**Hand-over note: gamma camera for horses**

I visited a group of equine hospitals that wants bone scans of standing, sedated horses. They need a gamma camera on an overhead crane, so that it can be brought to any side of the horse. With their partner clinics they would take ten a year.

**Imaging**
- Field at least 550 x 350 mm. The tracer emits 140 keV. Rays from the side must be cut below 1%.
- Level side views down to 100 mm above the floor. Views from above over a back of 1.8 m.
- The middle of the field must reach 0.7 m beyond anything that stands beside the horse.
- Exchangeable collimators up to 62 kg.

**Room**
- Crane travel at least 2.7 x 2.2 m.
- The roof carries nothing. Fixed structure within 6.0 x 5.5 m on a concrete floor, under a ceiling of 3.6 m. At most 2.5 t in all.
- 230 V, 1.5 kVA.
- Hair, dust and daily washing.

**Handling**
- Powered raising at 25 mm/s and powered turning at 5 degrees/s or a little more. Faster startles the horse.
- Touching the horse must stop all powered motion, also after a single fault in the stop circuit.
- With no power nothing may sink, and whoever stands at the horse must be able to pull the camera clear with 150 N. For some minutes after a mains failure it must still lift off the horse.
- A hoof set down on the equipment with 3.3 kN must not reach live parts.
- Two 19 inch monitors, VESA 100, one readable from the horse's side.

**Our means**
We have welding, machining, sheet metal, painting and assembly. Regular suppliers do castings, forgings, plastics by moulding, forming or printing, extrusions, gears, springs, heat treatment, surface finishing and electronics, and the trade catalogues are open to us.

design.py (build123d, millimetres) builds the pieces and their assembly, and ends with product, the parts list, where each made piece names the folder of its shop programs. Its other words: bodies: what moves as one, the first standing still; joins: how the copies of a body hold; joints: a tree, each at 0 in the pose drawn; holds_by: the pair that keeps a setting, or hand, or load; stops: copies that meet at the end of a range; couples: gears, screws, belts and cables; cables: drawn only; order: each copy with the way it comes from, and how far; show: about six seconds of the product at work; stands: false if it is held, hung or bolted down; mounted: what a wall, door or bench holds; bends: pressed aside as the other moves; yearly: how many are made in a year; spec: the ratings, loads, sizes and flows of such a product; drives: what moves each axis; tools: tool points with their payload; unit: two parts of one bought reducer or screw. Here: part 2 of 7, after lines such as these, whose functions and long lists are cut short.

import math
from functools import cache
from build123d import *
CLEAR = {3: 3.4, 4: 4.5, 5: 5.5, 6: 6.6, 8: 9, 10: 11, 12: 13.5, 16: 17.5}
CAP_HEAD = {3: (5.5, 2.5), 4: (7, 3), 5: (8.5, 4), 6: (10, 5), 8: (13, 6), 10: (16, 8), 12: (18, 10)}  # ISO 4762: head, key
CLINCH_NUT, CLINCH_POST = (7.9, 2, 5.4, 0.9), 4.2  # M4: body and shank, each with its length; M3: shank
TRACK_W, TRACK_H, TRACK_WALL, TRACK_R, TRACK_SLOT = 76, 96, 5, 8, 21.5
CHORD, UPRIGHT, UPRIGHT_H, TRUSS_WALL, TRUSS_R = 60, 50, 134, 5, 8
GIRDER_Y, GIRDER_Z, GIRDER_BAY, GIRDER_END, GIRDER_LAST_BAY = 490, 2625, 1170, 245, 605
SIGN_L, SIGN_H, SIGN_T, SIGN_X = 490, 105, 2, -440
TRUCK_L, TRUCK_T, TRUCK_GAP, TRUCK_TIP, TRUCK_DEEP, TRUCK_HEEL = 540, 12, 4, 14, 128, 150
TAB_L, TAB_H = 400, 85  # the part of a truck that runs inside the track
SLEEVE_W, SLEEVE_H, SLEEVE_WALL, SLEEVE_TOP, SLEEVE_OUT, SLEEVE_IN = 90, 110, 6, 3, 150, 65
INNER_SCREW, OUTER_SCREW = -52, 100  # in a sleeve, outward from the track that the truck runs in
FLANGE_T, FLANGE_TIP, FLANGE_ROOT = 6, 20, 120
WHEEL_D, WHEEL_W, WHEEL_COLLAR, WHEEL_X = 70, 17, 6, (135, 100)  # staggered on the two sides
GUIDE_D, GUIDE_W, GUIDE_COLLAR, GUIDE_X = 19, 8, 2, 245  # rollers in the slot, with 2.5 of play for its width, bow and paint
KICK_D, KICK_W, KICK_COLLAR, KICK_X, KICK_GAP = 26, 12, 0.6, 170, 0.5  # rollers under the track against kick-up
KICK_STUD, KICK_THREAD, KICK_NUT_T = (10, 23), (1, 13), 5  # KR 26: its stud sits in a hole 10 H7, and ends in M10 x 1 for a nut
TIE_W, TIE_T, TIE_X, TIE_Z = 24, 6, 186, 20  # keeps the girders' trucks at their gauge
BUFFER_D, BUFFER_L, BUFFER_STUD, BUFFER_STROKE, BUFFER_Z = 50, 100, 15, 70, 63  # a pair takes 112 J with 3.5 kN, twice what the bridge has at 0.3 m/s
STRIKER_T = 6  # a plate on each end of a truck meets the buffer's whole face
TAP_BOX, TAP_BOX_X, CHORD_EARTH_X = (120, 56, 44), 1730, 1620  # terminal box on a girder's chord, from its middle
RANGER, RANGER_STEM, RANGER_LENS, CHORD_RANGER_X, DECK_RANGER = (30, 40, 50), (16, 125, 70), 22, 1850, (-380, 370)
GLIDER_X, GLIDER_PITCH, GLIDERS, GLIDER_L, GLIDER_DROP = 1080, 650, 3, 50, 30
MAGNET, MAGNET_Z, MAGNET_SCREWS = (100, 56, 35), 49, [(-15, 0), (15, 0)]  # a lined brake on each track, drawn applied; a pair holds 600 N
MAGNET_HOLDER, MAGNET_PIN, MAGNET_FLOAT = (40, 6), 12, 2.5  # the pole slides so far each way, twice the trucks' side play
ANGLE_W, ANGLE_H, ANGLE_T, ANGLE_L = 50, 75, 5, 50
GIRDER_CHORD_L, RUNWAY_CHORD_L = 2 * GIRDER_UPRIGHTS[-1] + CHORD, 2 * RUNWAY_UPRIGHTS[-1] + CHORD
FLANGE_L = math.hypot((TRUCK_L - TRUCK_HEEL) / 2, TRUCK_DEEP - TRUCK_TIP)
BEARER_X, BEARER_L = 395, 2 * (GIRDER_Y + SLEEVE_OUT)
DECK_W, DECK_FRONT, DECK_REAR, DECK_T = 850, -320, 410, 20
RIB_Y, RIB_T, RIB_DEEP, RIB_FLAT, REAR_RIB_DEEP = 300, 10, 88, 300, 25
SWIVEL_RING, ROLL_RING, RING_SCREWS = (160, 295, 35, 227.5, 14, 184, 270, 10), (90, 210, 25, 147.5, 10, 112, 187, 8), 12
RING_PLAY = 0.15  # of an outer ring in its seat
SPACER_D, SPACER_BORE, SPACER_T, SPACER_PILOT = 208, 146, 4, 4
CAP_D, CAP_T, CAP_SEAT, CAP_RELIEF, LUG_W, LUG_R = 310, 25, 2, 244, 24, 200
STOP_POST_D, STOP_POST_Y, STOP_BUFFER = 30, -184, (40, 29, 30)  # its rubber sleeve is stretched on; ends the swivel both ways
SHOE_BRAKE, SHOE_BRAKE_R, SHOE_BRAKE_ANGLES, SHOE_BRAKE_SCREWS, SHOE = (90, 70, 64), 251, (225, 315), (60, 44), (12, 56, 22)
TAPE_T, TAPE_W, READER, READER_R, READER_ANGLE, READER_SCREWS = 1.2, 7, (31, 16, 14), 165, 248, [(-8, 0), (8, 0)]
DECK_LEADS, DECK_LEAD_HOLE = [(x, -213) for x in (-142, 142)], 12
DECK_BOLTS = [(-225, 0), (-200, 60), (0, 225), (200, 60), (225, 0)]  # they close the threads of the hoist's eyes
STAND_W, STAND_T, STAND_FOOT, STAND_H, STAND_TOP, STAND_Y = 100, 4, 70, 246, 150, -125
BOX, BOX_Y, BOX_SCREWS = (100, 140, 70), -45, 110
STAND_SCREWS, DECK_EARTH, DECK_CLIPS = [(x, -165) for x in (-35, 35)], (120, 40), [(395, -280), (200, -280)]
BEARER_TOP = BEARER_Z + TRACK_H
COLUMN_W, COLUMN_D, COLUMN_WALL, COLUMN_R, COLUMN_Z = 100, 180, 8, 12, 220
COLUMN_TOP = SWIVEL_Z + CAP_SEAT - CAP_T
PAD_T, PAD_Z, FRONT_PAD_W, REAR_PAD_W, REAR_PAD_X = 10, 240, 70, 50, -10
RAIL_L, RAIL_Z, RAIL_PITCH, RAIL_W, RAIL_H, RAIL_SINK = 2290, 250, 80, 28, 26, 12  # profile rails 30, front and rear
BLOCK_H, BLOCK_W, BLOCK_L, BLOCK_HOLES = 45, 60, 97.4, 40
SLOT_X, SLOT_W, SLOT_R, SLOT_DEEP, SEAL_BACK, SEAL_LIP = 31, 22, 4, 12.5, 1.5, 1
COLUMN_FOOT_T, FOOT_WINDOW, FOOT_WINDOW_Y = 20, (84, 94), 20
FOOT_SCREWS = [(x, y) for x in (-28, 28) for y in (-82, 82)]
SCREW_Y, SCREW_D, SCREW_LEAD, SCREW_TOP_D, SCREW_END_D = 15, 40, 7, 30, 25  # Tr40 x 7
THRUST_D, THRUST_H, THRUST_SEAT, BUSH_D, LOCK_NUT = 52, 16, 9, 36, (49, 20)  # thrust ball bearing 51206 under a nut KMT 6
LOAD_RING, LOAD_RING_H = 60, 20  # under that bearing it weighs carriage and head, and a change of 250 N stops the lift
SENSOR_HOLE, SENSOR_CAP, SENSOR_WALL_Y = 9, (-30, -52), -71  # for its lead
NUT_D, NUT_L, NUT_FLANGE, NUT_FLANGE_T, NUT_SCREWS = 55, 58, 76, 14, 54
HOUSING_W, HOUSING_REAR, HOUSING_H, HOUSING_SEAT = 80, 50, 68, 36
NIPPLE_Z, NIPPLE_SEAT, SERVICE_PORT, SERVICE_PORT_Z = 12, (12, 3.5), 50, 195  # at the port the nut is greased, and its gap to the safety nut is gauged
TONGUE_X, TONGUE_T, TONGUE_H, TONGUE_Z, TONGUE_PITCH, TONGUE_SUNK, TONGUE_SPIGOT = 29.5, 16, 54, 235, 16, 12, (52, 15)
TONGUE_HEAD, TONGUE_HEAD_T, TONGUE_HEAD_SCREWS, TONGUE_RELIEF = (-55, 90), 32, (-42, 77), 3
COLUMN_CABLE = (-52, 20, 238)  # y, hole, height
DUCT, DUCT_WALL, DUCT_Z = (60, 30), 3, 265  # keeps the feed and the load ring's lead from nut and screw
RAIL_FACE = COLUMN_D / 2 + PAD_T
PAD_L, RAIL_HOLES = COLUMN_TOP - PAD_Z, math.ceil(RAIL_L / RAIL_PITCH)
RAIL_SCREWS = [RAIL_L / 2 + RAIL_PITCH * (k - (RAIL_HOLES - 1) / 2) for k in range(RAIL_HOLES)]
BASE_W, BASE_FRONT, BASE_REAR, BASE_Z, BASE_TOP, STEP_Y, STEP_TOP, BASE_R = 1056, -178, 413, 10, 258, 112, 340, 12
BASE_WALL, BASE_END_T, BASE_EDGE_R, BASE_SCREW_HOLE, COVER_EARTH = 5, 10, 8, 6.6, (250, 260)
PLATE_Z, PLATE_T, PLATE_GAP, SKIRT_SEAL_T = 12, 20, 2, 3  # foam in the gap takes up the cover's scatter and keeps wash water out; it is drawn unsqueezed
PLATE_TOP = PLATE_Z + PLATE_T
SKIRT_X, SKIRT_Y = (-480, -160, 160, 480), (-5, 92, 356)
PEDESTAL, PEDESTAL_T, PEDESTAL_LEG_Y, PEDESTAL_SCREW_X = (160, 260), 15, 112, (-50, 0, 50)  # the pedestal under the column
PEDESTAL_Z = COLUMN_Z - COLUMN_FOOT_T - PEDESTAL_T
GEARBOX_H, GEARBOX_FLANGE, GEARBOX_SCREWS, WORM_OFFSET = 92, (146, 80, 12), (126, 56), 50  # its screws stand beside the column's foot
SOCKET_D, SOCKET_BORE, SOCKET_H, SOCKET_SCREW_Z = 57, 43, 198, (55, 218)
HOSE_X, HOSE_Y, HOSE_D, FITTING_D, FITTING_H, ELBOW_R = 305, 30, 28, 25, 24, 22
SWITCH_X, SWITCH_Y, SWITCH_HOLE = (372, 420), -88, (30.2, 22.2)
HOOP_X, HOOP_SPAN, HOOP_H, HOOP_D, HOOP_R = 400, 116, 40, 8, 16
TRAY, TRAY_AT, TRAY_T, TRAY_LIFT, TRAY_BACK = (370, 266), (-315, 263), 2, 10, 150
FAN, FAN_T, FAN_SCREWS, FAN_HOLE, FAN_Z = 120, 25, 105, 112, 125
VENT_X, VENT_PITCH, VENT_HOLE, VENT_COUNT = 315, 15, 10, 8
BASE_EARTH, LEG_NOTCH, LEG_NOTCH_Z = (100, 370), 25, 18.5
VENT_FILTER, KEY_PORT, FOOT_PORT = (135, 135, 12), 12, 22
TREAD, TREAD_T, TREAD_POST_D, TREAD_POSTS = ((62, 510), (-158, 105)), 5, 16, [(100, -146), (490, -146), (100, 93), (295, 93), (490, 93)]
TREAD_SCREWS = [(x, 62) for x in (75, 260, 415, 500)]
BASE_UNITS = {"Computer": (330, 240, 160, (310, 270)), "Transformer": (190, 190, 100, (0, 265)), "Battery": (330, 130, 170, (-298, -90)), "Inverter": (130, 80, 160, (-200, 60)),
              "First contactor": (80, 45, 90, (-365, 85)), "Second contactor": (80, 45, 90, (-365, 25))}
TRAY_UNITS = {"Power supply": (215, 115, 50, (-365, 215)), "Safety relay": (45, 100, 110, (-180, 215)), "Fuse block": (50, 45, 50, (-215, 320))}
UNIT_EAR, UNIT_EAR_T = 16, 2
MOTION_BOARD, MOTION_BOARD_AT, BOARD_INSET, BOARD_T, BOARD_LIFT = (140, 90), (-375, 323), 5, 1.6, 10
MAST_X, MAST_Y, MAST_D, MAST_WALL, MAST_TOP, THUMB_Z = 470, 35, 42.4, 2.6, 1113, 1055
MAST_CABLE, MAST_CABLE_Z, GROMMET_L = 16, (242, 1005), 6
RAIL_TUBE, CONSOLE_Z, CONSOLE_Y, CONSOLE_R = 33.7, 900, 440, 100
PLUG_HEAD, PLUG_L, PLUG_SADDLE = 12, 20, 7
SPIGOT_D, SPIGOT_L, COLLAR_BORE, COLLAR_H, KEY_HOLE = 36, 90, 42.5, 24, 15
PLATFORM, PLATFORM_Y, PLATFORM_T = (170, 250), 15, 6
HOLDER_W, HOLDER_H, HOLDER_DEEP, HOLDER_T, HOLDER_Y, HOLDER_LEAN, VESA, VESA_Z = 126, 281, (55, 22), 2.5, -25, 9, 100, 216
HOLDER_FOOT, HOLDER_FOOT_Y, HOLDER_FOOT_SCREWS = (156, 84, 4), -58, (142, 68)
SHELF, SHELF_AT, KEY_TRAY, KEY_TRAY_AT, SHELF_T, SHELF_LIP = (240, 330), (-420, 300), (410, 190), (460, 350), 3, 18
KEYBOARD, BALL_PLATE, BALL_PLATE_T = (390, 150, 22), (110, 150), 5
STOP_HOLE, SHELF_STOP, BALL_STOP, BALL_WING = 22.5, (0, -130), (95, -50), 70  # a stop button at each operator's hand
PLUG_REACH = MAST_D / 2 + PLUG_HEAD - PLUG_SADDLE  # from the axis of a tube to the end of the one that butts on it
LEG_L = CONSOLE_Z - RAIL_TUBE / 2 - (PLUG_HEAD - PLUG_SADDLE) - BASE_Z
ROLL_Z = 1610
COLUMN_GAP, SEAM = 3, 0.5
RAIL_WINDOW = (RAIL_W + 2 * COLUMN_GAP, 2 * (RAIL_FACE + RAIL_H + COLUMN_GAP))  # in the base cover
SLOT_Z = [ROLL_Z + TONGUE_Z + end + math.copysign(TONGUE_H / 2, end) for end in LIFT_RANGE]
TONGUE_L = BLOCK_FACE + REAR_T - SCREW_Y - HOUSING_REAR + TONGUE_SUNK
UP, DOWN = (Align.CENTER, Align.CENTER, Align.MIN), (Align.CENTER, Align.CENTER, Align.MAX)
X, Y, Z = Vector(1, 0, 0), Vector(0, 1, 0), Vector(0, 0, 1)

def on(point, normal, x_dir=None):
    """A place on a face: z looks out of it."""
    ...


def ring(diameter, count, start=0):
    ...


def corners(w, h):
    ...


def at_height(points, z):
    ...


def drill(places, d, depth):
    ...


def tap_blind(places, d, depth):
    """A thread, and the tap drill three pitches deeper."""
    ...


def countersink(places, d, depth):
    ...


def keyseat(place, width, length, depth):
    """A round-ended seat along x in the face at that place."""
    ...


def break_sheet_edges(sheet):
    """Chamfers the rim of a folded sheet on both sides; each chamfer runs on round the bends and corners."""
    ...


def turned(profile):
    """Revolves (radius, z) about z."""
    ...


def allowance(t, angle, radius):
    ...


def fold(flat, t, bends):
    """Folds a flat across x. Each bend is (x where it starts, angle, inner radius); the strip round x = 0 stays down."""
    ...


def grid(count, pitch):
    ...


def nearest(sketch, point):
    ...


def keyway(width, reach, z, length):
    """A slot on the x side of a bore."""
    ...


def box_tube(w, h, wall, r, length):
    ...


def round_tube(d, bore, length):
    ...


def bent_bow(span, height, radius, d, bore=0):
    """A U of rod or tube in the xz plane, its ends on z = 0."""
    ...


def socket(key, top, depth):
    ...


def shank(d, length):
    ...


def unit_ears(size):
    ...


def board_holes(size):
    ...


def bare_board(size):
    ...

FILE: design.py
def make_runway_chord():
    with BuildPart() as chord:
        box_tube(CHORD, CHORD, TRUSS_WALL, TRUSS_R, RUNWAY_CHORD_L)
    return chord.part


def make_girder_chord():
    with BuildPart() as chord:
        box_tube(CHORD, CHORD, TRUSS_WALL, TRUSS_R, GIRDER_CHORD_L)
        drill([on((-CHORD / 2, 0, GIRDER_CHORD_L / 2 + x), -X) for x in [CHORD_EARTH_X] + [TAP_BOX_X + x for x, _ in unit_ears(TAP_BOX)]], 4, TRUSS_WALL)
        drill([on((0, CHORD / 2, GIRDER_CHORD_L / 2 + CHORD_RANGER_X + x), Y) for x, _ in unit_ears(RANGER)], 4, TRUSS_WALL)
    return chord.part


@cache
def make_upright():
    with BuildPart() as upright:
        box_tube(UPRIGHT, UPRIGHT, TRUSS_WALL, TRUSS_R, UPRIGHT_H)
        drill([on((0, UPRIGHT / 2, UPRIGHT_H / 2), Y)], 5.5, TRUSS_WALL)  # weld vent
    return upright.part


def make_sign():
    with BuildPart() as sign:
        with BuildSketch():
            RectangleRounded(SIGN_L, SIGN_H, 2)
        extrude(amount=SIGN_T)
    return sign.part


WHEEL_Z, KICK_Z, STUD_L = TRACK_WALL + WHEEL_D / 2, -KICK_GAP - KICK_D / 2, {12: TRUCK_T, KICK_STUD[0]: KICK_STUD[1], 6: 9}


@cache
def make_truck_plate():
    """Drawn flat: y is the height over the track's underside."""
    with BuildPart() as plate:
        with BuildSketch():
            half = [(0, -TRUCK_DEEP), (TRUCK_HEEL / 2, -TRUCK_DEEP), (TRUCK_L / 2, -TRUCK_TIP), (TRUCK_L / 2, -TRUCK_GAP), (TAB_L / 2, -TRUCK_GAP), (TAB_L / 2, TAB_H), (0, TAB_H)]
            Polygon(*half, align=None)
            mirror(about=Plane.YZ)
            with Locations((0, -SLEEVE_TOP - SLEEVE_H / 2)):
                RectangleRounded(SLEEVE_W + 0.4, SLEEVE_H + 0.4, 10, mode=Mode.SUBTRACT)
        extrude(amount=TRUCK_T)
        drill(at_height([(s * x, WHEEL_Z) for x in WHEEL_X for s in (-1, 1)], TRUCK_T), 12, TRUCK_T)
        drill(at_height([(s * TIE_X, TIE_Z) for s in (-1, 1)], TRUCK_T), 8, TRUCK_T)
        drill(at_height([(s * KICK_X, KICK_Z) for s in (-1, 1)], TRUCK_T), KICK_STUD[0], TRUCK_T)
        tap_blind([on((s * GUIDE_X, -TRUCK_GAP, TRUCK_T / 2), Y) for s in (-1, 1)], 6, 12)
    return plate.part


@cache
def make_truck_sleeve():
    with BuildPart() as sleeve:
        box_tube(SLEEVE_W, SLEEVE_H, SLEEVE_WALL, 10, SLEEVE_OUT + SLEEVE_IN)
        drill([on((0, SLEEVE_H / 2, SLEEVE_IN + out), Y) for out in (INNER_SCREW, OUTER_SCREW)], CLEAR[10], SLEEVE_WALL)
    return sleeve.part


@cache
def make_truck_flange():
    with BuildPart() as flange:
        with BuildSketch():
            Polygon((0, -FLANGE_ROOT / 2), (50, -FLANGE_ROOT / 2), (FLANGE_L, -FLANGE_TIP / 2), (FLANGE_L, FLANGE_TIP / 2), (50, FLANGE_ROOT / 2), (0, FLANGE_ROOT / 2), align=None)
        extrude(amount=FLANGE_T)
    return flange.part


@cache
def make_striker():
    with BuildPart() as striker:
        with BuildSketch():
            RectangleRounded(BUFFER_D + 4, BUFFER_D, 6)
        extrude(amount=STRIKER_T)
    return striker.part


def make_truck_tie():
    with BuildPart() as tie:
        with BuildSketch():
            SlotCenterToCenter(2 * (GIRDER_Y - TIE_X), TIE_W)
            with GridLocations(2 * (GIRDER_Y - TIE_X), 1, 2, 1):
                Circle(CLEAR[8] / 2, mode=Mode.SUBTRACT)
        extrude(amount=TIE_T)
    return tie.part


@cache
def make_roller_stud(thread, collar, width):
    """Stud and inner ring of a track roller; the thread is below z = 0."""
    r = 0.85 * thread
    with BuildPart() as stud:
        turned([*shank(thread, STUD_L[thread]), (thread / 2, 0), (r, 0), (r, collar + width / 3), (r + 1.5, collar + width / 2), (r, collar + 2 * width / 3), (r, collar + width), (0, collar + width)])
        socket(thread / 2, collar + width, width / 3)
    return stud.part


@cache
def make_roller_tyre(thread, collar, width, d):
    r = 0.85 * thread + 0.05
    with BuildPart() as tyre:
        turned([(r, collar), (d / 2 - 1, collar), (d / 2, collar + 1), (d / 2, collar + width - 1), (d / 2 - 1, collar + width), (r, collar + width), (r, collar + 2 * width / 3), (r + 1.5, collar + width / 2), (r, collar + width / 3)])
    return tyre.part


def make_glider(fixed=False):
    """Cable trolley for the enclosed track, with its saddle and ring; the end clamp has a jaw in place of wheels."""
    with BuildPart() as glider:
        with Locations((0, 0, 0 if fixed else -0.2)):
            Box(GLIDER_L, GUIDE_D, 24, align=UP)
            Box(GLIDER_L, 36, 5, align=DOWN)
            Box(40, 18, GLIDER_DROP, align=DOWN)
        if fixed:
            with Locations((0, 0, TRACK_WALL)):
                Box(GLIDER_L, 36, 6, align=UP)
        else:
            with Locations(*[on((x, 0, TRACK_WALL + 11), Y) for x in (-13, 13)]):
                Cylinder(11, 56)
        with Locations(on((0, 0, -GLIDER_DROP - 19), X)):
            Torus(20, 3)
    return glider.part


TAP_GLANDS = [on((x, -TAP_BOX[1] / 2, 28), -Y) for x in (-35, 0, 35)]  # trolley, brake, feed


def make_tap_box():
    with BuildPart() as box:
        Box(TAP_BOX[0] + 2 * UNIT_EAR, 30, UNIT_EAR_T, align=UP)
        with BuildSketch():
            RectangleRounded(*TAP_BOX[:2], 5)
        extrude(amount=TAP_BOX[2])
        with Locations(*TAP_GLANDS):
            Cylinder(11, 22, align=UP)
        drill([gland * Pos(0, 0, 22) for gland in TAP_GLANDS], 12, 12)
        drill(at_height(unit_ears(TAP_BOX), UNIT_EAR_T), CLEAR[4], UNIT_EAR_T)
    return box.part


@cache
def make_brake_magnet():
    """The lined pole floats on two pins of its holder. The current draws it to the track, and without current a spring lifts it."""
    width, t = MAGNET_HOLDER
    with BuildPart() as magnet:
        Box(ANGLE_L, width, t, align=UP)
        with Locations(*at_height(MAGNET_SCREWS, t)):
            Cylinder(MAGNET_PIN / 2, MAGNET_FLOAT, align=UP)
        with BuildSketch(Plane.XY.offset(t + MAGNET_FLOAT)):
            RectangleRounded(*MAGNET[:2], 6)
        extrude(amount=MAGNET[2] - t - MAGNET_FLOAT)
        drill([on((x, y, 0), -Z) for x, y in MAGNET_SCREWS], 6, 12)
    return magnet.part


@cache
def make_brake_angle():
    """The foot lies along x, the upright along y."""
    with BuildPart() as angle:
        Box(ANGLE_W, ANGLE_T, ANGLE_L, align=Align.MIN)
        Box(ANGLE_T, ANGLE_H, ANGLE_L, align=Align.MIN)
        drill([on((0, MAGNET_Z, ANGLE_L / 2 + z), -X) for z, _ in MAGNET_SCREWS], CLEAR[6], ANGLE_T)
    return angle.part


@cache
def make_range_sensor():
    """Its beam leaves along y, and its lead runs down inside the stem. That leans forward, clear of the near header when the buffers are pressed in."""
    stem_w, stem_h, lean = RANGER_STEM
    lens = on((0, lean + RANGER[1] / 2, stem_h + RANGER[2] / 2), Y)
    with BuildPart() as sensor:
        Box(RANGER[0] + 2 * UNIT_EAR, RANGER[1], UNIT_EAR_T, align=UP)
        with BuildSketch():
            Rectangle(stem_w, stem_w)
        extrude(amount=math.hypot(lean, stem_h), dir=(0, lean, stem_h))
        with BuildSketch(Plane((0, lean, stem_h))):
            RectangleRounded(*RANGER[:2], 3)
        extrude(amount=RANGER[2])
        drill([lens], RANGER_LENS, 2)
        drill(at_height(unit_ears(RANGER), UNIT_EAR_T), CLEAR[4], UNIT_EAR_T)
    return sensor.part


# ---------------------------------------------------------------- trolley
def on_spokes(angles, radius, points):
    return [(Rot(0, 0, angle) * Pos(radius + x, y)).position for angle in angles for x, y in points]


SHOE_BRAKE_HOLES = [(p.X, p.Y) for p in on_spokes(SHOE_BRAKE_ANGLES, SHOE_BRAKE_R, corners(*SHOE_BRAKE_SCREWS))]
READER_HOLES = [(p.X, p.Y) for p in on_spokes([READER_ANGLE], READER_R, READER_SCREWS)]


def make_deck():
    with BuildPart() as deck:
        with BuildSketch():
            with Locations((0, (DECK_FRONT + DECK_REAR) / 2)):
                RectangleRounded(DECK_W, DECK_REAR - DECK_FRONT, 15)
            Circle(SWIVEL_RING[0] / 2 + 0.2, mode=Mode.SUBTRACT)
        extrude(amount=DECK_T)
        drill(at_height(ring(SWIVEL_RING[5], RING_SCREWS), DECK_T), CLEAR[10], DECK_T)
        drill(at_height(STAND_SCREWS + DECK_BOLTS, DECK_T), 10, DECK_T)
        for points, d in ((SHOE_BRAKE_HOLES, CLEAR[8]), (READER_HOLES, CLEAR[4]), (DECK_LEADS, DECK_LEAD_HOLE)):
            drill(at_height(points, DECK_T), d, DECK_T)
        tap_blind(at_height(DECK_CLIPS, DECK_T), 5, 10)
        tap_blind(at_height([DECK_EARTH, *[(DECK_RANGER[0], DECK_RANGER[1] + y) for y, _ in unit_ears(RANGER)]], DECK_T), 4, 10)
    return deck.part


RIB_L = 2 * BEARER_X - TRACK_W


def make_front_rib():
    with BuildPart() as rib:
        with BuildSketch():
            Polygon((-RIB_L / 2, 0), (-RIB_L / 2, -15), (-RIB_FLAT / 2, -RIB_DEEP), (RIB_FLAT / 2, -RIB_DEEP), (RIB_L / 2, -15), (RIB_L / 2, 0), align=None)
        extrude(amount=RIB_T)
    return rib.part


def make_rear_rib():
    with BuildPart() as rib:
        Box(REAR_RIB_DEEP, RIB_T, RIB_L, align=UP)
    return rib.part


def make_stop_post():
    with BuildPart() as post:
        Cylinder(STOP_POST_D / 2, BEARER_TOP - COLUMN_TOP, align=UP)
    return post.part


def make_swivel_brake():
    """A coil presses the lined shoe on the ring, and without current a spring draws it back. It hangs from z = 0, and the swivel axis lies on its -x side."""
    face, foot = SWIVEL_RING[1] / 2 - SHOE_BRAKE_R, COLUMN_TOP + CAP_T + 2 - BEARER_TOP
    with BuildPart() as brake:
        with BuildSketch():
            RectangleRounded(*SHOE_BRAKE[:2], 6)
        extrude(amount=-SHOE_BRAKE[2])
        with Locations((face + SHOE[0], 0, foot)):
            Box(-face - SHOE[0], 40, SHOE[2] + 6, align=(Align.MIN, Align.CENTER, Align.MIN))  # guide
            Box(SHOE[0] + 5, *SHOE[1:], align=(Align.MAX, Align.CENTER, Align.MIN))
        drill([Pos(-SHOE_BRAKE_R, 0)], SWIVEL_RING[1], SHOE_BRAKE[2])
        drill(at_height(corners(*SHOE_BRAKE_SCREWS), 0), 8, 16)
    return brake.part


def make_swivel_reader():
    with BuildPart() as reader:
        with BuildSketch():
            RectangleRounded(*READER[:2], 2)
        extrude(amount=-READER[2])
        drill(at_height(READER_SCREWS, 0), 4, 11)
    return reader.part


SPACER_PROFILE = [(SPACER_BORE / 2, -SPACER_PILOT), (SWIVEL_RING[0] / 2 - 0.52, -SPACER_PILOT), (SWIVEL_RING[0] / 2 - 0.02, 0.5 - SPACER_PILOT), (SWIVEL_RING[0] / 2 - 0.02, 0), (SPACER_D / 2, 0),
                  (SPACER_D / 2, SPACER_T), (SWIVEL_RING[0] / 2 - 0.02, SPACER_T), (SWIVEL_RING[0] / 2 - 0.02, SPACER_T + SPACER_PILOT - 0.5), (SWIVEL_RING[0] / 2 - 0.52, SPACER_T + SPACER_PILOT), (SPACER_BORE / 2, SPACER_T + SPACER_PILOT)]


def make_swivel_spacer():
    with BuildPart() as spacer:
        turned(SPACER_PROFILE)
        drill(at_height(ring(SWIVEL_RING[5], RING_SCREWS), SPACER_T), CLEAR[10], SPACER_T)
    return spacer.part


def box_stand_flat():
    """A Z: the web stays down, with its middle at x = 0."""
    web, bend = STAND_H - 4 * STAND_T, allowance(STAND_T, 90, STAND_T)
    top, foot = web / 2 + bend - STAND_T, -web / 2 - bend + 2 * STAND_T  # where the web's back would lie on each leg
    with BuildSketch() as flat:
        with Locations(((top + STAND_TOP + foot - STAND_FOOT) / 2, 0)):
            RectangleRounded(top + STAND_TOP - foot + STAND_FOOT, STAND_W, 5)
        with Locations(*[(foot + y - STAND_Y, x) for x, y in STAND_SCREWS]):
            Circle(CLEAR[10] / 2, mode=Mode.SUBTRACT)
        with Locations(*[(top + BOX_Y - STAND_Y + s * BOX_SCREWS / 2, 0) for s in (-1, 1)]):
            Circle(CLEAR[5] / 2, mode=Mode.SUBTRACT)
        with Locations((top + BOX_Y - STAND_Y, 0)):
            Circle(12, mode=Mode.SUBTRACT)
    return flat.sketch, STAND_T, [(-web / 2, 90, STAND_T), (web / 2, -90, STAND_T)]


def make_box_stand():
    with BuildPart() as stand:
        fold(*box_stand_flat())
    return stand.part


BOX_GLANDS, BOX_EARTH = [(-20, -15), (25, 20)], (12, -30)


def make_junction_box():
    with BuildPart() as box:
        with BuildSketch():
            RectangleRounded(BOX[0] - 4, BOX[1] - 4, 6)
        extrude(amount=BOX[2] - 28)
        with BuildSketch(Plane.XY.offset(BOX[2] - 28)):  # lid
            RectangleRounded(BOX[0], BOX[1], 8)
        extrude(amount=28)
        for gland, d in zip(at_height(BOX_GLANDS, BOX[2]), (34, 28)):  # for the hose, and for the feed
            with Locations(gland):
                Cylinder(d / 2, 32, align=UP)
        drill([Pos(*BOX_GLANDS[0], BOX[2] + 32)], HOSE_D + 0.6, 16)
        drill(at_height(BOX_GLANDS, BOX[2] + 32), 12, 36)
        drill([Pos(*BOX_EARTH, BOX[2])], 4, 4)
        with Locations((0, 0, 12)):
            Box(BOX[0] - 14, BOX[1] - 14, BOX[2] - 15, align=UP, mode=Mode.SUBTRACT)
        drill([on((0, 0, 0), -Z)], 20, 12)
        drill([on((0, s * BOX_SCREWS / 2, 0), -Z) for s in (-1, 1)], 5, 10)
    return box.part


# ---------------------------------------------------------------- column
def column_slot():
    """Along x. The cutter runs on at the inner flank, so the tongue's corners are free when it meets an end."""
    with BuildSketch() as slot:
        RectangleRounded(SLOT_Z[1] - SLOT_Z[0], SLOT_W, SLOT_R)
        with Locations((0, SLOT_R - SLOT_W / 2)):
            SlotOverall(SLOT_Z[1] - SLOT_Z[0] + 2 * SLOT_R, 2 * SLOT_R)
    return slot.sketch


def make_column():
    wall = lambda y, z: [on((-COLUMN_W / 2, y, z - COLUMN_Z), -X)]
    with BuildPart() as column:
        box_tube(COLUMN_W, COLUMN_D, COLUMN_WALL, COLUMN_R, COLUMN_TOP - COLUMN_Z)
        extrude(on((SLOT_X, COLUMN_D / 2, sum(SLOT_Z) / 2 - COLUMN_Z), Y, Z) * column_slot(), -SLOT_DEEP, mode=Mode.SUBTRACT)
        drill(wall(*COLUMN_CABLE[::2]), COLUMN_CABLE[1], COLUMN_WALL)
        drill(wall(SENSOR_WALL_Y, COLUMN_CABLE[2]), SENSOR_HOLE, COLUMN_WALL)
        drill(wall(SCREW_Y, ROLL_Z + SERVICE_PORT_Z), SERVICE_PORT, COLUMN_WALL)
    return column.part


def make_cable_duct():
    """It is welded to the column's wall at both ends, before cap and foot close it."""
    with BuildPart() as duct:
        box_tube(*DUCT, DUCT_WALL, 2 * DUCT_WALL, COLUMN_TOP - 1 - DUCT_Z)
    return duct.part


def rail_pad(width, offset):
    """Along x from its lower end; the rail's screws lie on y = 0."""
    with Locations((PAD_L / 2, offset, 0)):
        Box(PAD_L, width, PAD_T, align=UP)
    drill([Pos(RAIL_Z + z - PAD_Z, 0, PAD_T) for z in RAIL_SCREWS], 8, PAD_T)


def make_front_pad():
    with BuildPart() as pad:
        rail_pad(FRONT_PAD_W, 0)
    return pad.part


def make_rear_pad():
    with BuildPart() as pad:
        rail_pad(REAR_PAD_W, REAR_PAD_X)
    return pad.part


def make_column_foot():
    with BuildPart() as foot:
        with BuildSketch():
            RectangleRounded(COLUMN_W, 2 * RAIL_FACE, COLUMN_R)
            with Locations((0, FOOT_WINDOW_Y)):
                RectangleRounded(*FOOT_WINDOW, 6, mode=Mode.SUBTRACT)
        extrude(amount=COLUMN_FOOT_T)
        drill(at_height(FOOT_SCREWS, COLUMN_FOOT_T), 12, COLUMN_FOOT_T)
    return foot.part


def column_cap_outline():
    with BuildSketch() as outline:
        Circle(CAP_D / 2)
        Rectangle(LUG_W, LUG_R, align=(Align.CENTER, Align.MIN))  # meets the stop post
    return outline.sketch


def make_column_cap():
    with BuildPart() as cap:
        extrude(column_cap_outline(), CAP_T)
        drill([Pos(0, 0, CAP_T)], SWIVEL_RING[1] + RING_PLAY, CAP_SEAT)
        drill([Pos(0, 0, CAP_T)], CAP_RELIEF, CAP_SEAT + 1)
        drill([Pos(0, SCREW_Y, CAP_T)], THRUST_D + 0.2, THRUST_SEAT)
        drill([Pos(0, SCREW_Y, CAP_T)], BUSH_D, CAP_T)
        drill([Pos(0, COLUMN_CABLE[0], CAP_T)], FITTING_D, CAP_T)
        drill([Pos(*SENSOR_CAP, CAP_T)], SENSOR_HOLE, CAP_T)
        drill(at_height(ring(SWIVEL_RING[6], RING_SCREWS), CAP_T), 10, CAP_T)
    return cap.part


def rail_section(length, play):
    w, n, h = RAIL_W / 2 + play, 10.25 + play, RAIL_H
    with BuildPart() as bar:
        with BuildSketch(Plane.YZ):
            Polygon((0, -play), (w, -play), (w, h * 0.45), (n, h * 0.58), (n, h * 0.68), (w, h * 0.8), (w, h * 0.95 + play), (w - h * 0.05, h + play), (0, h + play), align=None)
            mirror(about=Plane.YZ)
        extrude(amount=length / 2, both=True)
    return bar.part


def make_rail():
    with BuildPart() as rail:
        add(rail_section(RAIL_L, 0))
        holes = [Pos(z - RAIL_L / 2, 0, RAIL_H) for z in RAIL_SCREWS]
        drill(holes, CLEAR[8], RAIL_H)
        drill(holes, 14, RAIL_SINK)
    return rail.part


def make_rail_block():
    with BuildPart() as block:
        with Locations((0, 0, 6)):
            Box(70, BLOCK_W, BLOCK_H - 6, align=UP)
            Box(BLOCK_L, BLOCK_W - 2, BLOCK_H - 8, align=UP)  # end caps with wipers
        add(rail_section(BLOCK_L, 0.15), mode=Mode.SUBTRACT)
        drill(at_height(corners(BLOCK_HOLES, BLOCK_HOLES), BLOCK_H), 8, 12)
    return block.part


def make_slot_seal():
    """Along z, its back on x = 0; the lip is drawn parted where the tongue bends it aside."""
    with BuildPart() as seal:
        Box(SEAL_BACK, COLUMN_WALL, SLOT_Z[1] - SLOT_Z[0] - SLOT_W, align=(Align.MAX, Align.MAX, Align.CENTER))
        Box(SLOT_W - 1, SEAL_LIP, SLOT_Z[1] - SLOT_Z[0] - SLOT_W, align=(Align.MAX, Align.MAX, Align.CENTER))
        with Locations((-SEAL_BACK, 0, ROLL_Z + TONGUE_Z - sum(SLOT_Z) / 2)):
            Box(SLOT_W, COLUMN_WALL, TONGUE_H + 2, align=(Align.MAX, Align.MAX, Align.CENTER), mode=Mode.SUBTRACT)
    return seal.part


THRUST_Z = COLUMN_TOP + CAP_T - THRUST_SEAT + LOAD_RING_H
SCREW_FOOT, SCREW_TIP = PEDESTAL_Z - 32, THRUST_Z + THRUST_H + LOCK_NUT[1] + 2  # the gear motor can drop off this short end
LIFT_KEY, LIFT_KEY_Z = (8, 7, 25), SCREW_FOOT + 15

def make_lift_screw():
    """Its heights are those over the floor."""
    with BuildPart() as screw:
        turned([(0, SCREW_FOOT), (SCREW_END_D / 2 - 1, SCREW_FOOT), (SCREW_END_D / 2, SCREW_FOOT + 1), (SCREW_END_D / 2, COLUMN_Z), (SCREW_D / 2, COLUMN_Z), (SCREW_D / 2, COLUMN_TOP - 2),
                (SCREW_TOP_D / 2, COLUMN_TOP - 2), (SCREW_TOP_D / 2, SCREW_TIP - 1), (SCREW_TOP_D / 2 - 1, SCREW_TIP), (0, SCREW_TIP)])
        keyseat(on((SCREW_END_D / 2, 0, LIFT_KEY_Z), X, Z), LIFT_KEY[0], LIFT_KEY[2], 4)
    return screw.part


def make_lift_nut():
    """Bronze; the flange's upper face is on z = 0, and two lugs below take the safety nut round."""
    with BuildPart() as nut:
        with BuildSketch():
            RectangleRounded(NUT_FLANGE, NUT_FLANGE, 8)
            with Locations(*corners(NUT_SCREWS, NUT_SCREWS)):
                Circle(CLEAR[6] / 2, mode=Mode.SUBTRACT)
        extrude(amount=-NUT_FLANGE_T)
        Cylinder(NUT_D / 2, NUT_L, align=UP)
        with Locations((0, 0, -NUT_FLANGE_T)):
            Box(NUT_D, 12, 12, align=DOWN)
        Hole(SCREW_D / 2 + 0.2)
        drill([on((-NUT_D / 2, 0, NIPPLE_Z), -X)], 3, NUT_D / 2)  # for the grease
    return nut.part


def make_safety_nut():
    with BuildPart() as nut:
        round_tube(NUT_D, SCREW_D + 0.4, 40)
        with Locations((0, 0, 40)):
            Box(NUT_D, 12, 12, align=DOWN, mode=Mode.SUBTRACT)
    return nut.part


def make_lock_nut():
    with BuildPart() as nut:
        round_tube(LOCK_NUT[0], SCREW_TOP_D, LOCK_NUT[1])
        with PolarLocations(LOCK_NUT[0] / 2, 4):
            Box(4, 5, LOCK_NUT[1], align=UP, mode=Mode.SUBTRACT)
    return nut.part


TONGUE_SCREW_Z, TONGUE_POCKET = [k * TONGUE_PITCH for k in (-1, 0, 1)], (TONGUE_SPIGOT[1] + 0.05, TONGUE_SPIGOT[0] + 0.05)


def nut_housing_outline():
    with BuildSketch() as outline:
        with Locations((0, (HOUSING_REAR - HOUSING_W / 2) / 2)):
            RectangleRounded(HOUSING_W, HOUSING_REAR + HOUSING_W / 2, 2)
    return outline.sketch


def make_nut_housing():
    with BuildPart() as housing:
        extrude(nut_housing_outline(), HOUSING_H)
        drill([Pos(0, 0, HOUSING_H)], NUT_D + 0.1, HOUSING_H)
        tap_blind([on((x, y, 0), -Z) for x, y in corners(NUT_SCREWS, NUT_SCREWS)], 6, 8)
        keyseat(on((TONGUE_X, HOUSING_REAR, HOUSING_SEAT), Y, Z), *TONGUE_POCKET, TONGUE_SUNK)
        tap_blind([on((TONGUE_X, HOUSING_REAR - TONGUE_SUNK, HOUSING_SEAT + z), Y) for z in TONGUE_SCREW_Z], 8, 18)
        nipple = [on((-HOUSING_W / 2, 0, NIPPLE_Z), -X)]
        drill(nipple, *NIPPLE_SEAT)
        drill(nipple, 6, HOUSING_W / 2)
    return housing.part


def tongue_outline(stock=0):
    """A T: its x is the height, its y runs from the back of the rear plate to the nut, and the faces that are milled have so much to spare."""
    with BuildSketch() as outline:
        Rectangle(TONGUE_H, TONGUE_L + stock, align=(Align.CENTER, Align.MIN))
        with Locations((sum(TONGUE_HEAD) / 2, (stock - TONGUE_HEAD_T) / 2)):
            Rectangle(TONGUE_HEAD[1] - TONGUE_HEAD[0], TONGUE_HEAD_T + stock)
        with Locations(*[(s * (TONGUE_H / 2 + TONGUE_RELIEF), 0) for s in (-1, 1)]):
            SlotOverall(4 * TONGUE_RELIEF, 2 * TONGUE_RELIEF, rotation=90, mode=Mode.SUBTRACT)
    return outline.sketch


def make_tongue():
    """The head is screwed to the rear plate and takes the moment; the spigot lies in the nut housing and takes the weight."""
    with BuildPart() as tongue:
        extrude(tongue_outline(), TONGUE_T / 2, both=True)
        with BuildSketch(Plane(on((0, TONGUE_L, 0), Y, X))):
            Rectangle(TONGUE_H, TONGUE_T)
            SlotOverall(*TONGUE_SPIGOT, mode=Mode.SUBTRACT)
        extrude(amount=-TONGUE_SUNK - 0.5, mode=Mode.SUBTRACT)
        drill([on((x, -TONGUE_HEAD_T, 0), -Y) for x in TONGUE_SCREW_Z], CLEAR[8], TONGUE_HEAD_T + TONGUE_L)
        drill([on((x, -TONGUE_HEAD_T, 0), -Y) for x in TONGUE_HEAD_SCREWS], CLEAR[10], TONGUE_HEAD_T)
    return tongue.part


def make_grease_nipple():
    """Flush funnel nipple, DIN 3405."""
    with BuildPart() as nipple:
        turned([(1, -6), (3, -6), (3, 0), (4.5, 0), (4.5, 3), (3, 3), (1, 1)])
    return nipple.part


def make_load_ring():
    """Its rim centres the thrust bearing."""
    r = THRUST_D / 2
    with BuildPart() as cell:
        turned([(16, 0), (r, 0), (r, 7), (LOAD_RING / 2, 7), (LOAD_RING / 2, LOAD_RING_H + 3), (r + 0.1, LOAD_RING_H + 3), (r + 0.1, LOAD_RING_H), (16, LOAD_RING_H)])
    return cell.part


def make_thrust_washer(turning):
    """The two races of a thrust ball bearing; the balls are drawn with the lower one."""
    with BuildPart() as washer:
        if turning:
            with Locations((0, 0, THRUST_H - 5)):
                round_tube(THRUST_D, SCREW_TOP_D, 5)
        else:
            turned([(16, 0), (THRUST_D / 2, 0), (THRUST_D / 2, 5), (24, 5), (24, THRUST_H - 5), (17, THRUST_H - 5), (17, 5), (16, 5)])
    return washer.part


# ---------------------------------------------------------------- base
def skirt(way, along, z, inset=0):
    """A place on the side of the base that faces that way, so far inside the cover's foot."""
    reach = BASE_W / 2 if way.X else BASE_REAR if way.Y > 0 else -BASE_FRONT
    return on(way * (reach - inset) + (Y if way.X else X) * along + Z * z, way)


SKIRT_Z, PLATE_INSET, PLATE_END_INSET = PLATE_Z + PLATE_T / 2, BASE_WALL + PLATE_GAP, BASE_END_T + PLATE_GAP
SKIRT_SCREWS = [(way, x) for way in (-Y, Y) for x in SKIRT_X] + [(way, y) for way in (-X, X) for y in SKIRT_Y]
TRAY_FEET = [(TRAY_AT[0] + x, TRAY_AT[1] + y) for x, y in corners(TRAY[0] - 20, TRAY[1] - 30)]
TRAY_Z, PEDESTAL_SCREWS = PLATE_TOP + TRAY_LIFT, [(x, s * PEDESTAL_LEG_Y) for s in (-1, 1) for x in PEDESTAL_SCREW_X]
HOOP_FEET = [(HOOP_X + s * HOOP_SPAN / 2, SWITCH_Y) for s in (-1, 1)]
TREAD_Z = BASE_TOP - BASE_WALL - TREAD_T


def both_sides(points):
    return [(s * x, y) for s in (-1, 1) for x, y in points]


def unit_screws(units):
    return [(size[3][0] + x, size[3][1] + y) for size in units for x, y in unit_ears(size)]


def base_plate_outline(grow=0):
    with BuildSketch() as outline:
        with Locations((0, (BASE_FRONT + BASE_REAR) / 2)):
            RectangleRounded(BASE_W - 2 * (PLATE_END_INSET - grow), BASE_REAR - BASE_FRONT - 2 * (PLATE_INSET - grow), 5 + grow)
    return outline.sketch


PLATE_EDGE_SCREWS = [skirt(way, along, PLATE_T / 2, PLATE_END_INSET if way.X else PLATE_INSET) for way, along in SKIRT_SCREWS]


def make_skirt_seal():
    with BuildPart() as seal:
        extrude(base_plate_outline(SKIRT_SEAL_T), PLATE_T)
        extrude(base_plate_outline(), PLATE_T, mode=Mode.SUBTRACT)
        drill([place * Pos(0, 0, SKIRT_SEAL_T) for place in PLATE_EDGE_SCREWS], BASE_SCREW_HOLE, SKIRT_SEAL_T)
        with Locations((0, BASE_REAR - PLATE_INSET)):  # its ends leave room for the leg's spacer
            Box(LEG_NOTCH, 4 * SKIRT_SEAL_T, PLATE_T, align=UP, mode=Mode.SUBTRACT)
    return seal.part


def make_base_plate():
    with BuildPart() as plate:
        extrude(base_plate_outline(), PLATE_T)
        drill(at_height(FOOT_SCREWS, PLATE_T), FOOT_PORT, PLATE_T)  # the key reaches the column's screws
        tap_blind(PLATE_EDGE_SCREWS, 5, 15)
        countersink([on((x, y, 0), -Z) for x, y in PEDESTAL_SCREWS], 8, PLATE_T)
        countersink([on((x, y, 0), -Z) for x, y in both_sides(TREAD_POSTS)], 6, PLATE_T)
        tap_blind([skirt(Y, 0, PLATE_T / 2, PLATE_INSET)], 8, 16)
        tap_blind(at_height(TRAY_FEET + unit_screws(BASE_UNITS.values()) + [BASE_EARTH], PLATE_T), 4, 10)
    return plate.part


def make_tread_plate():
    """Turned over, it serves on the left."""
    (x0, x1), (y0, y1) = TREAD
    with BuildPart() as plate:
        with BuildSketch():
            with Locations(((x0 + x1) / 2, (y0 + y1) / 2)):
                RectangleRounded(x1 - x0, y1 - y0, 6)
            for point, d in (((MAST_X, MAST_Y), MAST_D + 4), ((HOSE_X, HOSE_Y), FITTING_D + 15)):
                with Locations(point):
                    Circle(d / 2, mode=Mode.SUBTRACT)
            with Locations((HOOP_X, SWITCH_Y)):
                RectangleRounded(HOOP_SPAN + 16, SWITCH_HOLE[1] + 8, 5, mode=Mode.SUBTRACT)
        extrude(amount=TREAD_T)
        drill(at_height(TREAD_SCREWS, TREAD_T), 5, TREAD_T)
    return plate.part


def make_tread_post():
    with BuildPart() as post:
        Cylinder(TREAD_POST_D / 2, TREAD_Z - PLATE_TOP, align=UP)
        tap_blind([on((0, 0, 0), -Z)], 6, 18)
    return post.part


def make_vent_filter():
    """Its louvres shed water, and a mat behind them keeps out dust."""
    width, height, deep = VENT_FILTER
    with BuildPart() as vent:
        with BuildSketch():
            RectangleRounded(width, height, 5)
        extrude(amount=deep)
        with Locations((0, 0, deep)):
            with GridLocations(1, VENT_PITCH, 1, VENT_COUNT):
                Box(width - 20, 8, deep - 4, align=DOWN, mode=Mode.SUBTRACT)
    return vent.part


def make_pedestal_top():
    with BuildPart() as top:
        with BuildSketch():
            RectangleRounded(*PEDESTAL, 8)
            with Locations((0, FOOT_WINDOW_Y)):
                RectangleRounded(FOOT_WINDOW[0] + 2, FOOT_WINDOW[1] + 2, 6, mode=Mode.SUBTRACT)
        extrude(amount=PEDESTAL_T)
        drill(at_height(FOOT_SCREWS, PEDESTAL_T), CLEAR[12], PEDESTAL_T)
        drill([Pos(x, SCREW_Y + y, PEDESTAL_T) for x, y in corners(*GEARBOX_SCREWS)], CLEAR[8], PEDESTAL_T)
    return top.part


def make_pedestal_leg():
    with BuildPart() as leg:
        with BuildSketch():
            Rectangle(PEDESTAL[0] - 20, PEDESTAL_Z - PLATE_TOP)
            Circle(25, mode=Mode.SUBTRACT)  # cable way
        extrude(amount=PEDESTAL_T)
        tap_blind([on((x, (PLATE_TOP - PEDESTAL_Z) / 2, PEDESTAL_T / 2), -Y) for x in PEDESTAL_SCREW_X], 8, 21)
    return leg.part


def make_mast_socket():
    with BuildPart() as tube:
        round_tube(SOCKET_D, SOCKET_BORE, SOCKET_H)
        drill([on((SOCKET_D / 2, 0, z - PLATE_TOP), X) for z in SOCKET_SCREW_Z], 6, SOCKET_D / 2)
    return tube.part


def worm_wheel(d, bore, hub, start, end, middle, play=0):
    """Section of a gearbox's output: a shaft or sleeve with the wheel on it."""
    return [(bore / 2, start), (hub / 2 + play, start), (hub / 2 + play, middle - 10 - play), (d / 2 + play, middle - 10 - play), (d / 2 + play, middle + 10 + play), (hub / 2 + play, middle + 10 + play), (hub / 2 + play, end), (bore / 2, end)]


def cavity(profile):
    with BuildPart() as room:
        turned(profile)
    add(room.part, mode=Mode.SUBTRACT)


def motor_body(place, steps):
    """Round housings in a row, each (diameter, length)."""
    for d, length in steps:
        with Locations(place):
            Cylinder(d / 2, length, align=UP)
        place *= Pos(0, 0, length)


def make_lift_gearmotor():
    """Worm gearbox, brake motor, and geared limit switch with encoder; the flange is on z = 0."""
    worm = (0, -WORM_OFFSET, -GEARBOX_H / 2)
    with BuildPart() as case:
        with BuildSketch():
            with Locations((0, -17)):
                RectangleRounded(110, 134, 10)
        extrude(amount=-GEARBOX_H)
        Box(*GEARBOX_FLANGE, align=DOWN)
        motor_body(on(worm, X), [(66, 95), (140, 12), (124, 180), (138, 90)])
        with Locations(on(worm, X) * Pos(0, 0, 197)):
            with PolarLocations(64, 20):  # cooling fins
                Box(10, 3, 180)
        with Locations(Pos(worm) * Pos(170, 85, 0)):  # terminal box
            Box(90, 54, 80)
        with Locations(Pos(worm) * Pos(-85, 0, 0)):
            Box(60, 64, 64)
        cavity(worm_wheel(76, 0, 40, -GEARBOX_H, 0, -GEARBOX_H / 2, 0.05))
        drill(at_height(corners(*GEARBOX_SCREWS), 0), 8, GEARBOX_FLANGE[2])
    return case.part


def make_lift_sleeve():
    with BuildPart() as sleeve:
        turned(worm_wheel(76, SCREW_END_D, 40, 2 - GEARBOX_H, -2, -GEARBOX_H / 2))
        keyway(LIFT_KEY[0], SCREW_END_D / 2 + 3.3, -GEARBOX_H, GEARBOX_H)
    return sleeve.part


def tray_flat():
    """Its x runs toward the rear, where the wall for the fan stands up."""
    local = lambda points: [(y - TRAY_AT[1], TRAY_AT[0] - x) for x, y in points]
    start = TRAY[1] / 2 - TRAY_T
    floor = start + allowance(TRAY_T, 90, TRAY_T) - 2 * TRAY_T  # where the underside would lie on the wall
    with BuildSketch() as flat:
        with Locations(((floor + TRAY_BACK - TRAY[1] / 2) / 2, 0)):
            RectangleRounded(floor + TRAY_BACK + TRAY[1] / 2, TRAY[0], 4)
        with Locations(*local(TRAY_FEET)):
            Circle(CLEAR[4] / 2, mode=Mode.SUBTRACT)
        with Locations(*local(unit_screws(TRAY_UNITS.values()))):
            Circle(CLINCH_NUT[2] / 2, mode=Mode.SUBTRACT)
        with Locations(*local([(MOTION_BOARD_AT[0] + x, MOTION_BOARD_AT[1] + y) for x, y in board_holes(MOTION_BOARD)])):
            Circle(CLINCH_POST / 2, mode=Mode.SUBTRACT)
        with Locations((floor + FAN_Z - TRAY_Z, 0)):
            Circle(FAN_HOLE / 2, mode=Mode.SUBTRACT)
            with Locations(*corners(FAN_SCREWS, FAN_SCREWS)):
                Circle(CLINCH_NUT[2] / 2, mode=Mode.SUBTRACT)
    return flat.sketch, TRAY_T, [(start, 90, TRAY_T)]


def make_tray():
    with BuildPart() as tray:
        fold(*tray_flat())
    return tray.part


def make_motion_board():
    with BuildPart() as board:
        bare_board(MOTION_BOARD)
    return board.part


def base_cover_flat():
    """Front, lower deck, step and rear in one; its x runs toward the rear, and the lower deck stays down. For service the cover slides up over column, rails and masts."""
    local = lambda points: [(y, -x) for x, y in points]
    radius = BASE_R - BASE_WALL
    bend = allowance(BASE_WALL, 90, radius)
    front, nook = BASE_FRONT + BASE_R, STEP_Y - radius
    nose = nook + bend + STEP_TOP - BASE_TOP - radius - BASE_R
    step = nose + bend - STEP_Y - BASE_R  # where the column's axis would lie on the step
    rear = step + BASE_REAR - BASE_R
    front_floor, rear_floor = front - bend - BASE_TOP + BASE_R, rear + bend + STEP_TOP - BASE_R  # and the floor on the two walls
    with BuildSketch() as flat:
        with Locations(((front_floor + rear_floor) / 2, 0)):
            Rectangle(rear_floor - front_floor - 2 * BASE_Z, BASE_W - 2 * BASE_END_T)
        RectangleRounded(2 * RAIL_FACE + 2, COLUMN_W + 2 * COLUMN_GAP, COLUMN_R, mode=Mode.SUBTRACT)
        with Locations((step / 2, 0)):
            RectangleRounded(RAIL_WINDOW[1] + step, RAIL_WINDOW[0], 4, mode=Mode.SUBTRACT)
        with Locations(*local([(x, SWITCH_Y) for x in SWITCH_X])):
            RectangleRounded(*SWITCH_HOLE[::-1], 2, mode=Mode.SUBTRACT)
        skirts = [(x, y) for x in (front_floor + SKIRT_Z, rear_floor - SKIRT_Z) for y in SKIRT_X]
        vents = [(rear_floor - FAN_Z + x, s * VENT_X + y) for s in (-1, 1) for x, y in grid((VENT_COUNT, VENT_COUNT), VENT_PITCH)]
        for points, d in ((local(both_sides([(MAST_X, MAST_Y)])), MAST_D + 2.6), (local(both_sides([(HOSE_X, HOSE_Y)])), FITTING_D + 0.5),
                          (local(HOOP_FEET), CLEAR[4]), (local(both_sides(TREAD_SCREWS)) + skirts, BASE_SCREW_HOLE), (vents, VENT_HOLE)):
            with Locations(*points):
                Circle(d / 2, mode=Mode.SUBTRACT)
        with Locations((rear_floor, 0)):  # open below, so the cover lifts off the leg's spacer
            SlotCenterToCenter(2 * LEG_NOTCH_Z, LEG_NOTCH, mode=Mode.SUBTRACT)
    return flat.sketch, BASE_WALL, [(nook, 90, radius), (nose, -90, radius), (rear, -90, radius), (front, -90, radius)]


def make_base_cover():
    with BuildPart() as cover:
        fold(*base_cover_flat())
    return cover.part


def base_end_outline():
    """Its x runs toward the rear, and its y is the height."""
    edges, nook = [(BASE_REAR, STEP_TOP), (STEP_Y, STEP_TOP), (BASE_FRONT, BASE_TOP)], (STEP_Y, BASE_TOP)
    with BuildSketch() as outline:
        Polygon((BASE_FRONT, BASE_Z), (BASE_REAR, BASE_Z), *edges[:2], nook, edges[2], align=None)
        fillet([nearest(outline, point) for point in edges], BASE_R)
        fillet(nearest(outline, nook), BASE_R - BASE_WALL)
    return outline.sketch


def make_base_end(side):
    """It is welded on from inside, and the seam outside is filled and dressed."""
    with BuildPart() as end:
        extrude(base_end_outline(), BASE_END_T)
        fillet([edge for edge in end.edges().group_by(Axis.Z)[-(side > 0)] if edge.center().Y > BASE_Z + 1], BASE_EDGE_R)
        drill(at_height([(y, SKIRT_Z) for y in SKIRT_Y], BASE_END_T), BASE_SCREW_HOLE, BASE_END_T)
        drill(at_height([(MAST_Y, z) for z in SOCKET_SCREW_Z], BASE_END_T), KEY_PORT, BASE_END_T)
        if side < 0:
            drill([Pos(*COVER_EARTH, BASE_END_T)], 4, BASE_END_T)
    return end.part


def make_rocker_switch():
    w, h = SWITCH_HOLE[0] - 0.2, SWITCH_HOLE[1] - 0.2
    with BuildPart() as switch:
        with BuildSketch():
            RectangleRounded(w, h, 2.5)
        extrude(amount=-22)
        Box(w + 3, h + 3, 2, align=UP)
        with BuildSketch(Plane.XZ):
            Polygon((-12, 2), (12, 2), (12, 8), (0, 4.5), (-12, 4), align=None)
        extrude(amount=8.5, both=True)
        with BuildSketch(Plane.XZ):  # barbs
            Polygon((-w / 2, -12), (w / 2, -12), (w / 2 + 0.7, -BASE_WALL - 0.1), (-w / 2 - 0.7, -BASE_WALL - 0.1), align=None)
        extrude(amount=4, both=True)
    return switch.part


def make_hoop():
    with BuildPart() as hoop:
        bent_bow(HOOP_SPAN, HOOP_H, HOOP_R, HOOP_D)
        tap_blind([on((s * HOOP_SPAN / 2, 0, 0), -Z) for s in (-1, 1)], 4, 10)
    return hoop.part


def make_stop_button():
    """Mushroom button for a panel hole of 22.5."""
    with BuildPart() as button:
        turned([(0, -40), (10, -40), (10, -14), (11, -14), (11, 0), (14.5, 0), (14.5, 9), (9, 9), (9, 16), (20, 16), (20, 23), (12, 28), (0, 29)])
    return button.part


# ---------------------------------------------------------------- console
RAIL_START, RAIL_TOP, PLATFORM_Z = MAST_Y + PLUG_REACH, CONSOLE_Z + RAIL_TUBE / 2, MAST_TOP + PLATFORM_T
BALL_SCREWS = [(x, 45) for x in (-35, 35)]


def head_seat(d):
    """From a tube's axis to where the head of an M8 bears inside it."""
    return math.sqrt((d / 2 - MAST_WALL) ** 2 - (CAP_HEAD[8][0] / 2) ** 2)


def key_holes(place, d):
    """Across a tube whose wall is at that place: a hole for the screw's head and key, and one for its shank."""
    drill([place], CLEAR[8], d)
    drill([place], KEY_HOLE, d / 2)


def make_mast():
    with BuildPart() as mast:
        round_tube(MAST_D, MAST_D - 2 * MAST_WALL, MAST_TOP - PLATE_TOP)
        key_holes(on((0, -MAST_D / 2, CONSOLE_Z - PLATE_TOP), -Y), MAST_D)
        drill([on((0, MAST_D / 2, z - PLATE_TOP), Y) for z in MAST_CABLE_Z], MAST_CABLE, MAST_D / 2)
        drill([on((MAST_D / 2, 0, THUMB_Z - PLATE_TOP), X)], CLEAR[6], MAST_D)
    return mast.part


def make_mast_collar():
    with BuildPart() as collar:
        round_tube(SOCKET_D, COLLAR_BORE, COLLAR_H)
        drill([on((s * SOCKET_D / 2, 0, COLLAR_H / 2), s * X) for s in (-1, 1)], 6, SOCKET_D / 2)
    return collar.part


def make_console_rail():
    """Its z runs toward the rear, its y downward."""
    with BuildPart() as rail:
        bent_bow(2 * MAST_X, CONSOLE_Y - RAIL_START, CONSOLE_R, RAIL_TUBE, RAIL_TUBE - 2 * MAST_WALL)
        key_holes(on((0, -RAIL_TUBE / 2, CONSOLE_Y - RAIL_START), -Y), RAIL_TUBE)
    return rail.part


def make_console_leg():
    with BuildPart() as leg:
        round_tube(RAIL_TUBE, RAIL_TUBE - 2 * MAST_WALL, LEG_L)
        key_holes(on((0, RAIL_TUBE / 2, SKIRT_Z - BASE_Z), Y), RAIL_TUBE)
    return leg.part


@cache
def make_saddle_plug(d):
    """Handrail fitting: it butts a tube of 33.7 on one of d that lies along x."""
    with BuildPart() as plug:
        Cylinder(RAIL_TUBE / 2, PLUG_HEAD, align=UP)
        Cylinder(RAIL_TUBE / 2 - MAST_WALL - 0.05, PLUG_L, align=DOWN)
        with Locations(on((0, 0, PLUG_HEAD - PLUG_SADDLE + d / 2), X)):
            Cylinder(d / 2 + 0.02, 2 * d, mode=Mode.SUBTRACT)
        Hole(4)
    return plug.part


def lipped_flat(width, length, button=None):
    """A tray with a lip turned up on each long side."""
    start = width / 2 - 2 * SHELF_T
    with BuildSketch() as flat:
        RectangleRounded(2 * (start + allowance(SHELF_T, 90, SHELF_T) + SHELF_LIP - 2 * SHELF_T), length, 3)
        if button:
            with Locations(button):
                Circle(STOP_HOLE / 2, mode=Mode.SUBTRACT)
    return flat.sketch, SHELF_T, [(-start, 90, SHELF_T), (start, 90, SHELF_T)]


def shelf_flat():
    return lipped_flat(*SHELF, SHELF_STOP)


def key_tray_flat():
    return lipped_flat(*KEY_TRAY[::-1])


def make_shelf():
    with BuildPart() as shelf:
        fold(*shelf_flat())
        break_sheet_edges(shelf)
    return shelf.part


def make_key_tray():
    with BuildPart() as tray:
        fold(*key_tray_flat())
        break_sheet_edges(tray)
    return tray.part


def make_keyboard():
    length, width, height = KEYBOARD
    with BuildPart() as keyboard:
        with BuildSketch(Plane.XY.offset(4)):
            RectangleRounded(length, width, 6)
        extrude(amount=height - 9)
        with Locations(*corners(length - 40, width - 30)):
            Cylinder(8, 4, align=UP)
        with BuildSketch(Plane.XY.offset(height - 5)):
            with Locations(*grid((16, 5), 22)):
                Rectangle(18, 18)
        extrude(amount=5)
    return keyboard.part


def make_ball_plate():
    with BuildPart() as plate:
        with BuildSketch():
            with Locations((BALL_WING / 2, 0)):
                RectangleRounded(BALL_PLATE[0] + BALL_WING, BALL_PLATE[1], 12)
            with Locations(BALL_STOP):
                Circle(STOP_HOLE / 2, mode=Mode.SUBTRACT)
            Circle(KEY_HOLE / 2, mode=Mode.SUBTRACT)
        extrude(amount=BALL_PLATE_T)
        drill(at_height(BALL_SCREWS, BALL_PLATE_T), CLEAR[4], BALL_PLATE_T)
    return plate.part


def make_trackball():
    with BuildPart() as trackball:
        with BuildSketch():
            RectangleRounded(BALL_PLATE[0] - 14, BALL_PLATE[1] - 14, 20)
        extrude(amount=24)
        fillet(trackball.edges().group_by(Axis.Z)[-1], 8)
        with Locations((0, -15, 28)):
            Sphere(20)
        drill([on((x, y, 0), -Z) for x, y in BALL_SCREWS], 4, 9)
    return trackball.part


def make_spigot():
    with BuildPart() as spigot:
        Cylinder(SPIGOT_D / 2, SPIGOT_L, align=DOWN)
        tap_blind([Pos()], 8, 14)
    return spigot.part


def make_thumb_screw():
    """Star knob with a stud M6; the tip is on z = 0."""
    with BuildPart() as knob:
        turned([(0, 0), (3, 0), (3, 16), (7, 16), (7, 24), (16, 26), (16, 34), (0, 35)])
        with PolarLocations(20, 6):
            Cylinder(7, 40, align=UP, mode=Mode.SUBTRACT)
    return knob.part


def make_platform():
    with BuildPart() as platform:
        with BuildSketch():
            with Locations((0, PLATFORM_Y)):
                RectangleRounded(*PLATFORM, 8)
            Circle(CLEAR[8] / 2, mode=Mode.SUBTRACT)
        extrude(amount=PLATFORM_T)
        drill([Pos(x, HOLDER_FOOT_Y + y, PLATFORM_T) for x, y in corners(*HOLDER_FOOT_SCREWS)], 4, PLATFORM_T)
        drill([Pos(s * (PLATFORM[0] / 2 - 12), PLATFORM_Y + PLATFORM[1] / 2 - 12, PLATFORM_T) for s in (-1, 1)], 8, PLATFORM_T)  # for cable ties
    return platform.part


def holder_flat():
    """A channel; its flanges taper, and their feet are cut to the lean."""
    start, (foot, top) = HOLDER_W / 2 - 2 * HOLDER_T, [deep - 2 * HOLDER_T for deep in HOLDER_DEEP]
    end = start + allowance(HOLDER_T, 90, HOLDER_T)
    with BuildSketch() as flat:
        Polygon((0, 0), (end, 0), (end + foot, foot * math.tan(math.radians(HOLDER_LEAN))), (end + top, HOLDER_H), (0, HOLDER_H), align=None)
        mirror(about=Plane.YZ)
        with Locations(*[(x, VESA_Z + y) for x, y in corners(VESA, VESA)]):  # VESA 100
            Circle(CLEAR[4] / 2, mode=Mode.SUBTRACT)
    return flat.sketch, HOLDER_T, [(-start, 90, HOLDER_T), (start, 90, HOLDER_T)]


def make_monitor_holder():
    with BuildPart() as holder:
        fold(*holder_flat())
    return holder.part


def make_holder_foot():
    with BuildPart() as foot:
        with BuildSketch():
            RectangleRounded(*HOLDER_FOOT[:2], 5)
            with Locations(*corners(*HOLDER_FOOT_SCREWS)):
                Circle(CLEAR[4] / 2, mode=Mode.SUBTRACT)
        extrude(amount=HOLDER_FOOT[2])
    return foot.part


def make_holder_cap():
    with BuildPart() as cap:
        with BuildSketch():
            RectangleRounded(HOLDER_W, HOLDER_DEEP[1], 2 * HOLDER_T)
        extrude(amount=HOLDER_T)
    return cap.part


SCREEN, SCREEN_SINK = (376, 301), 4
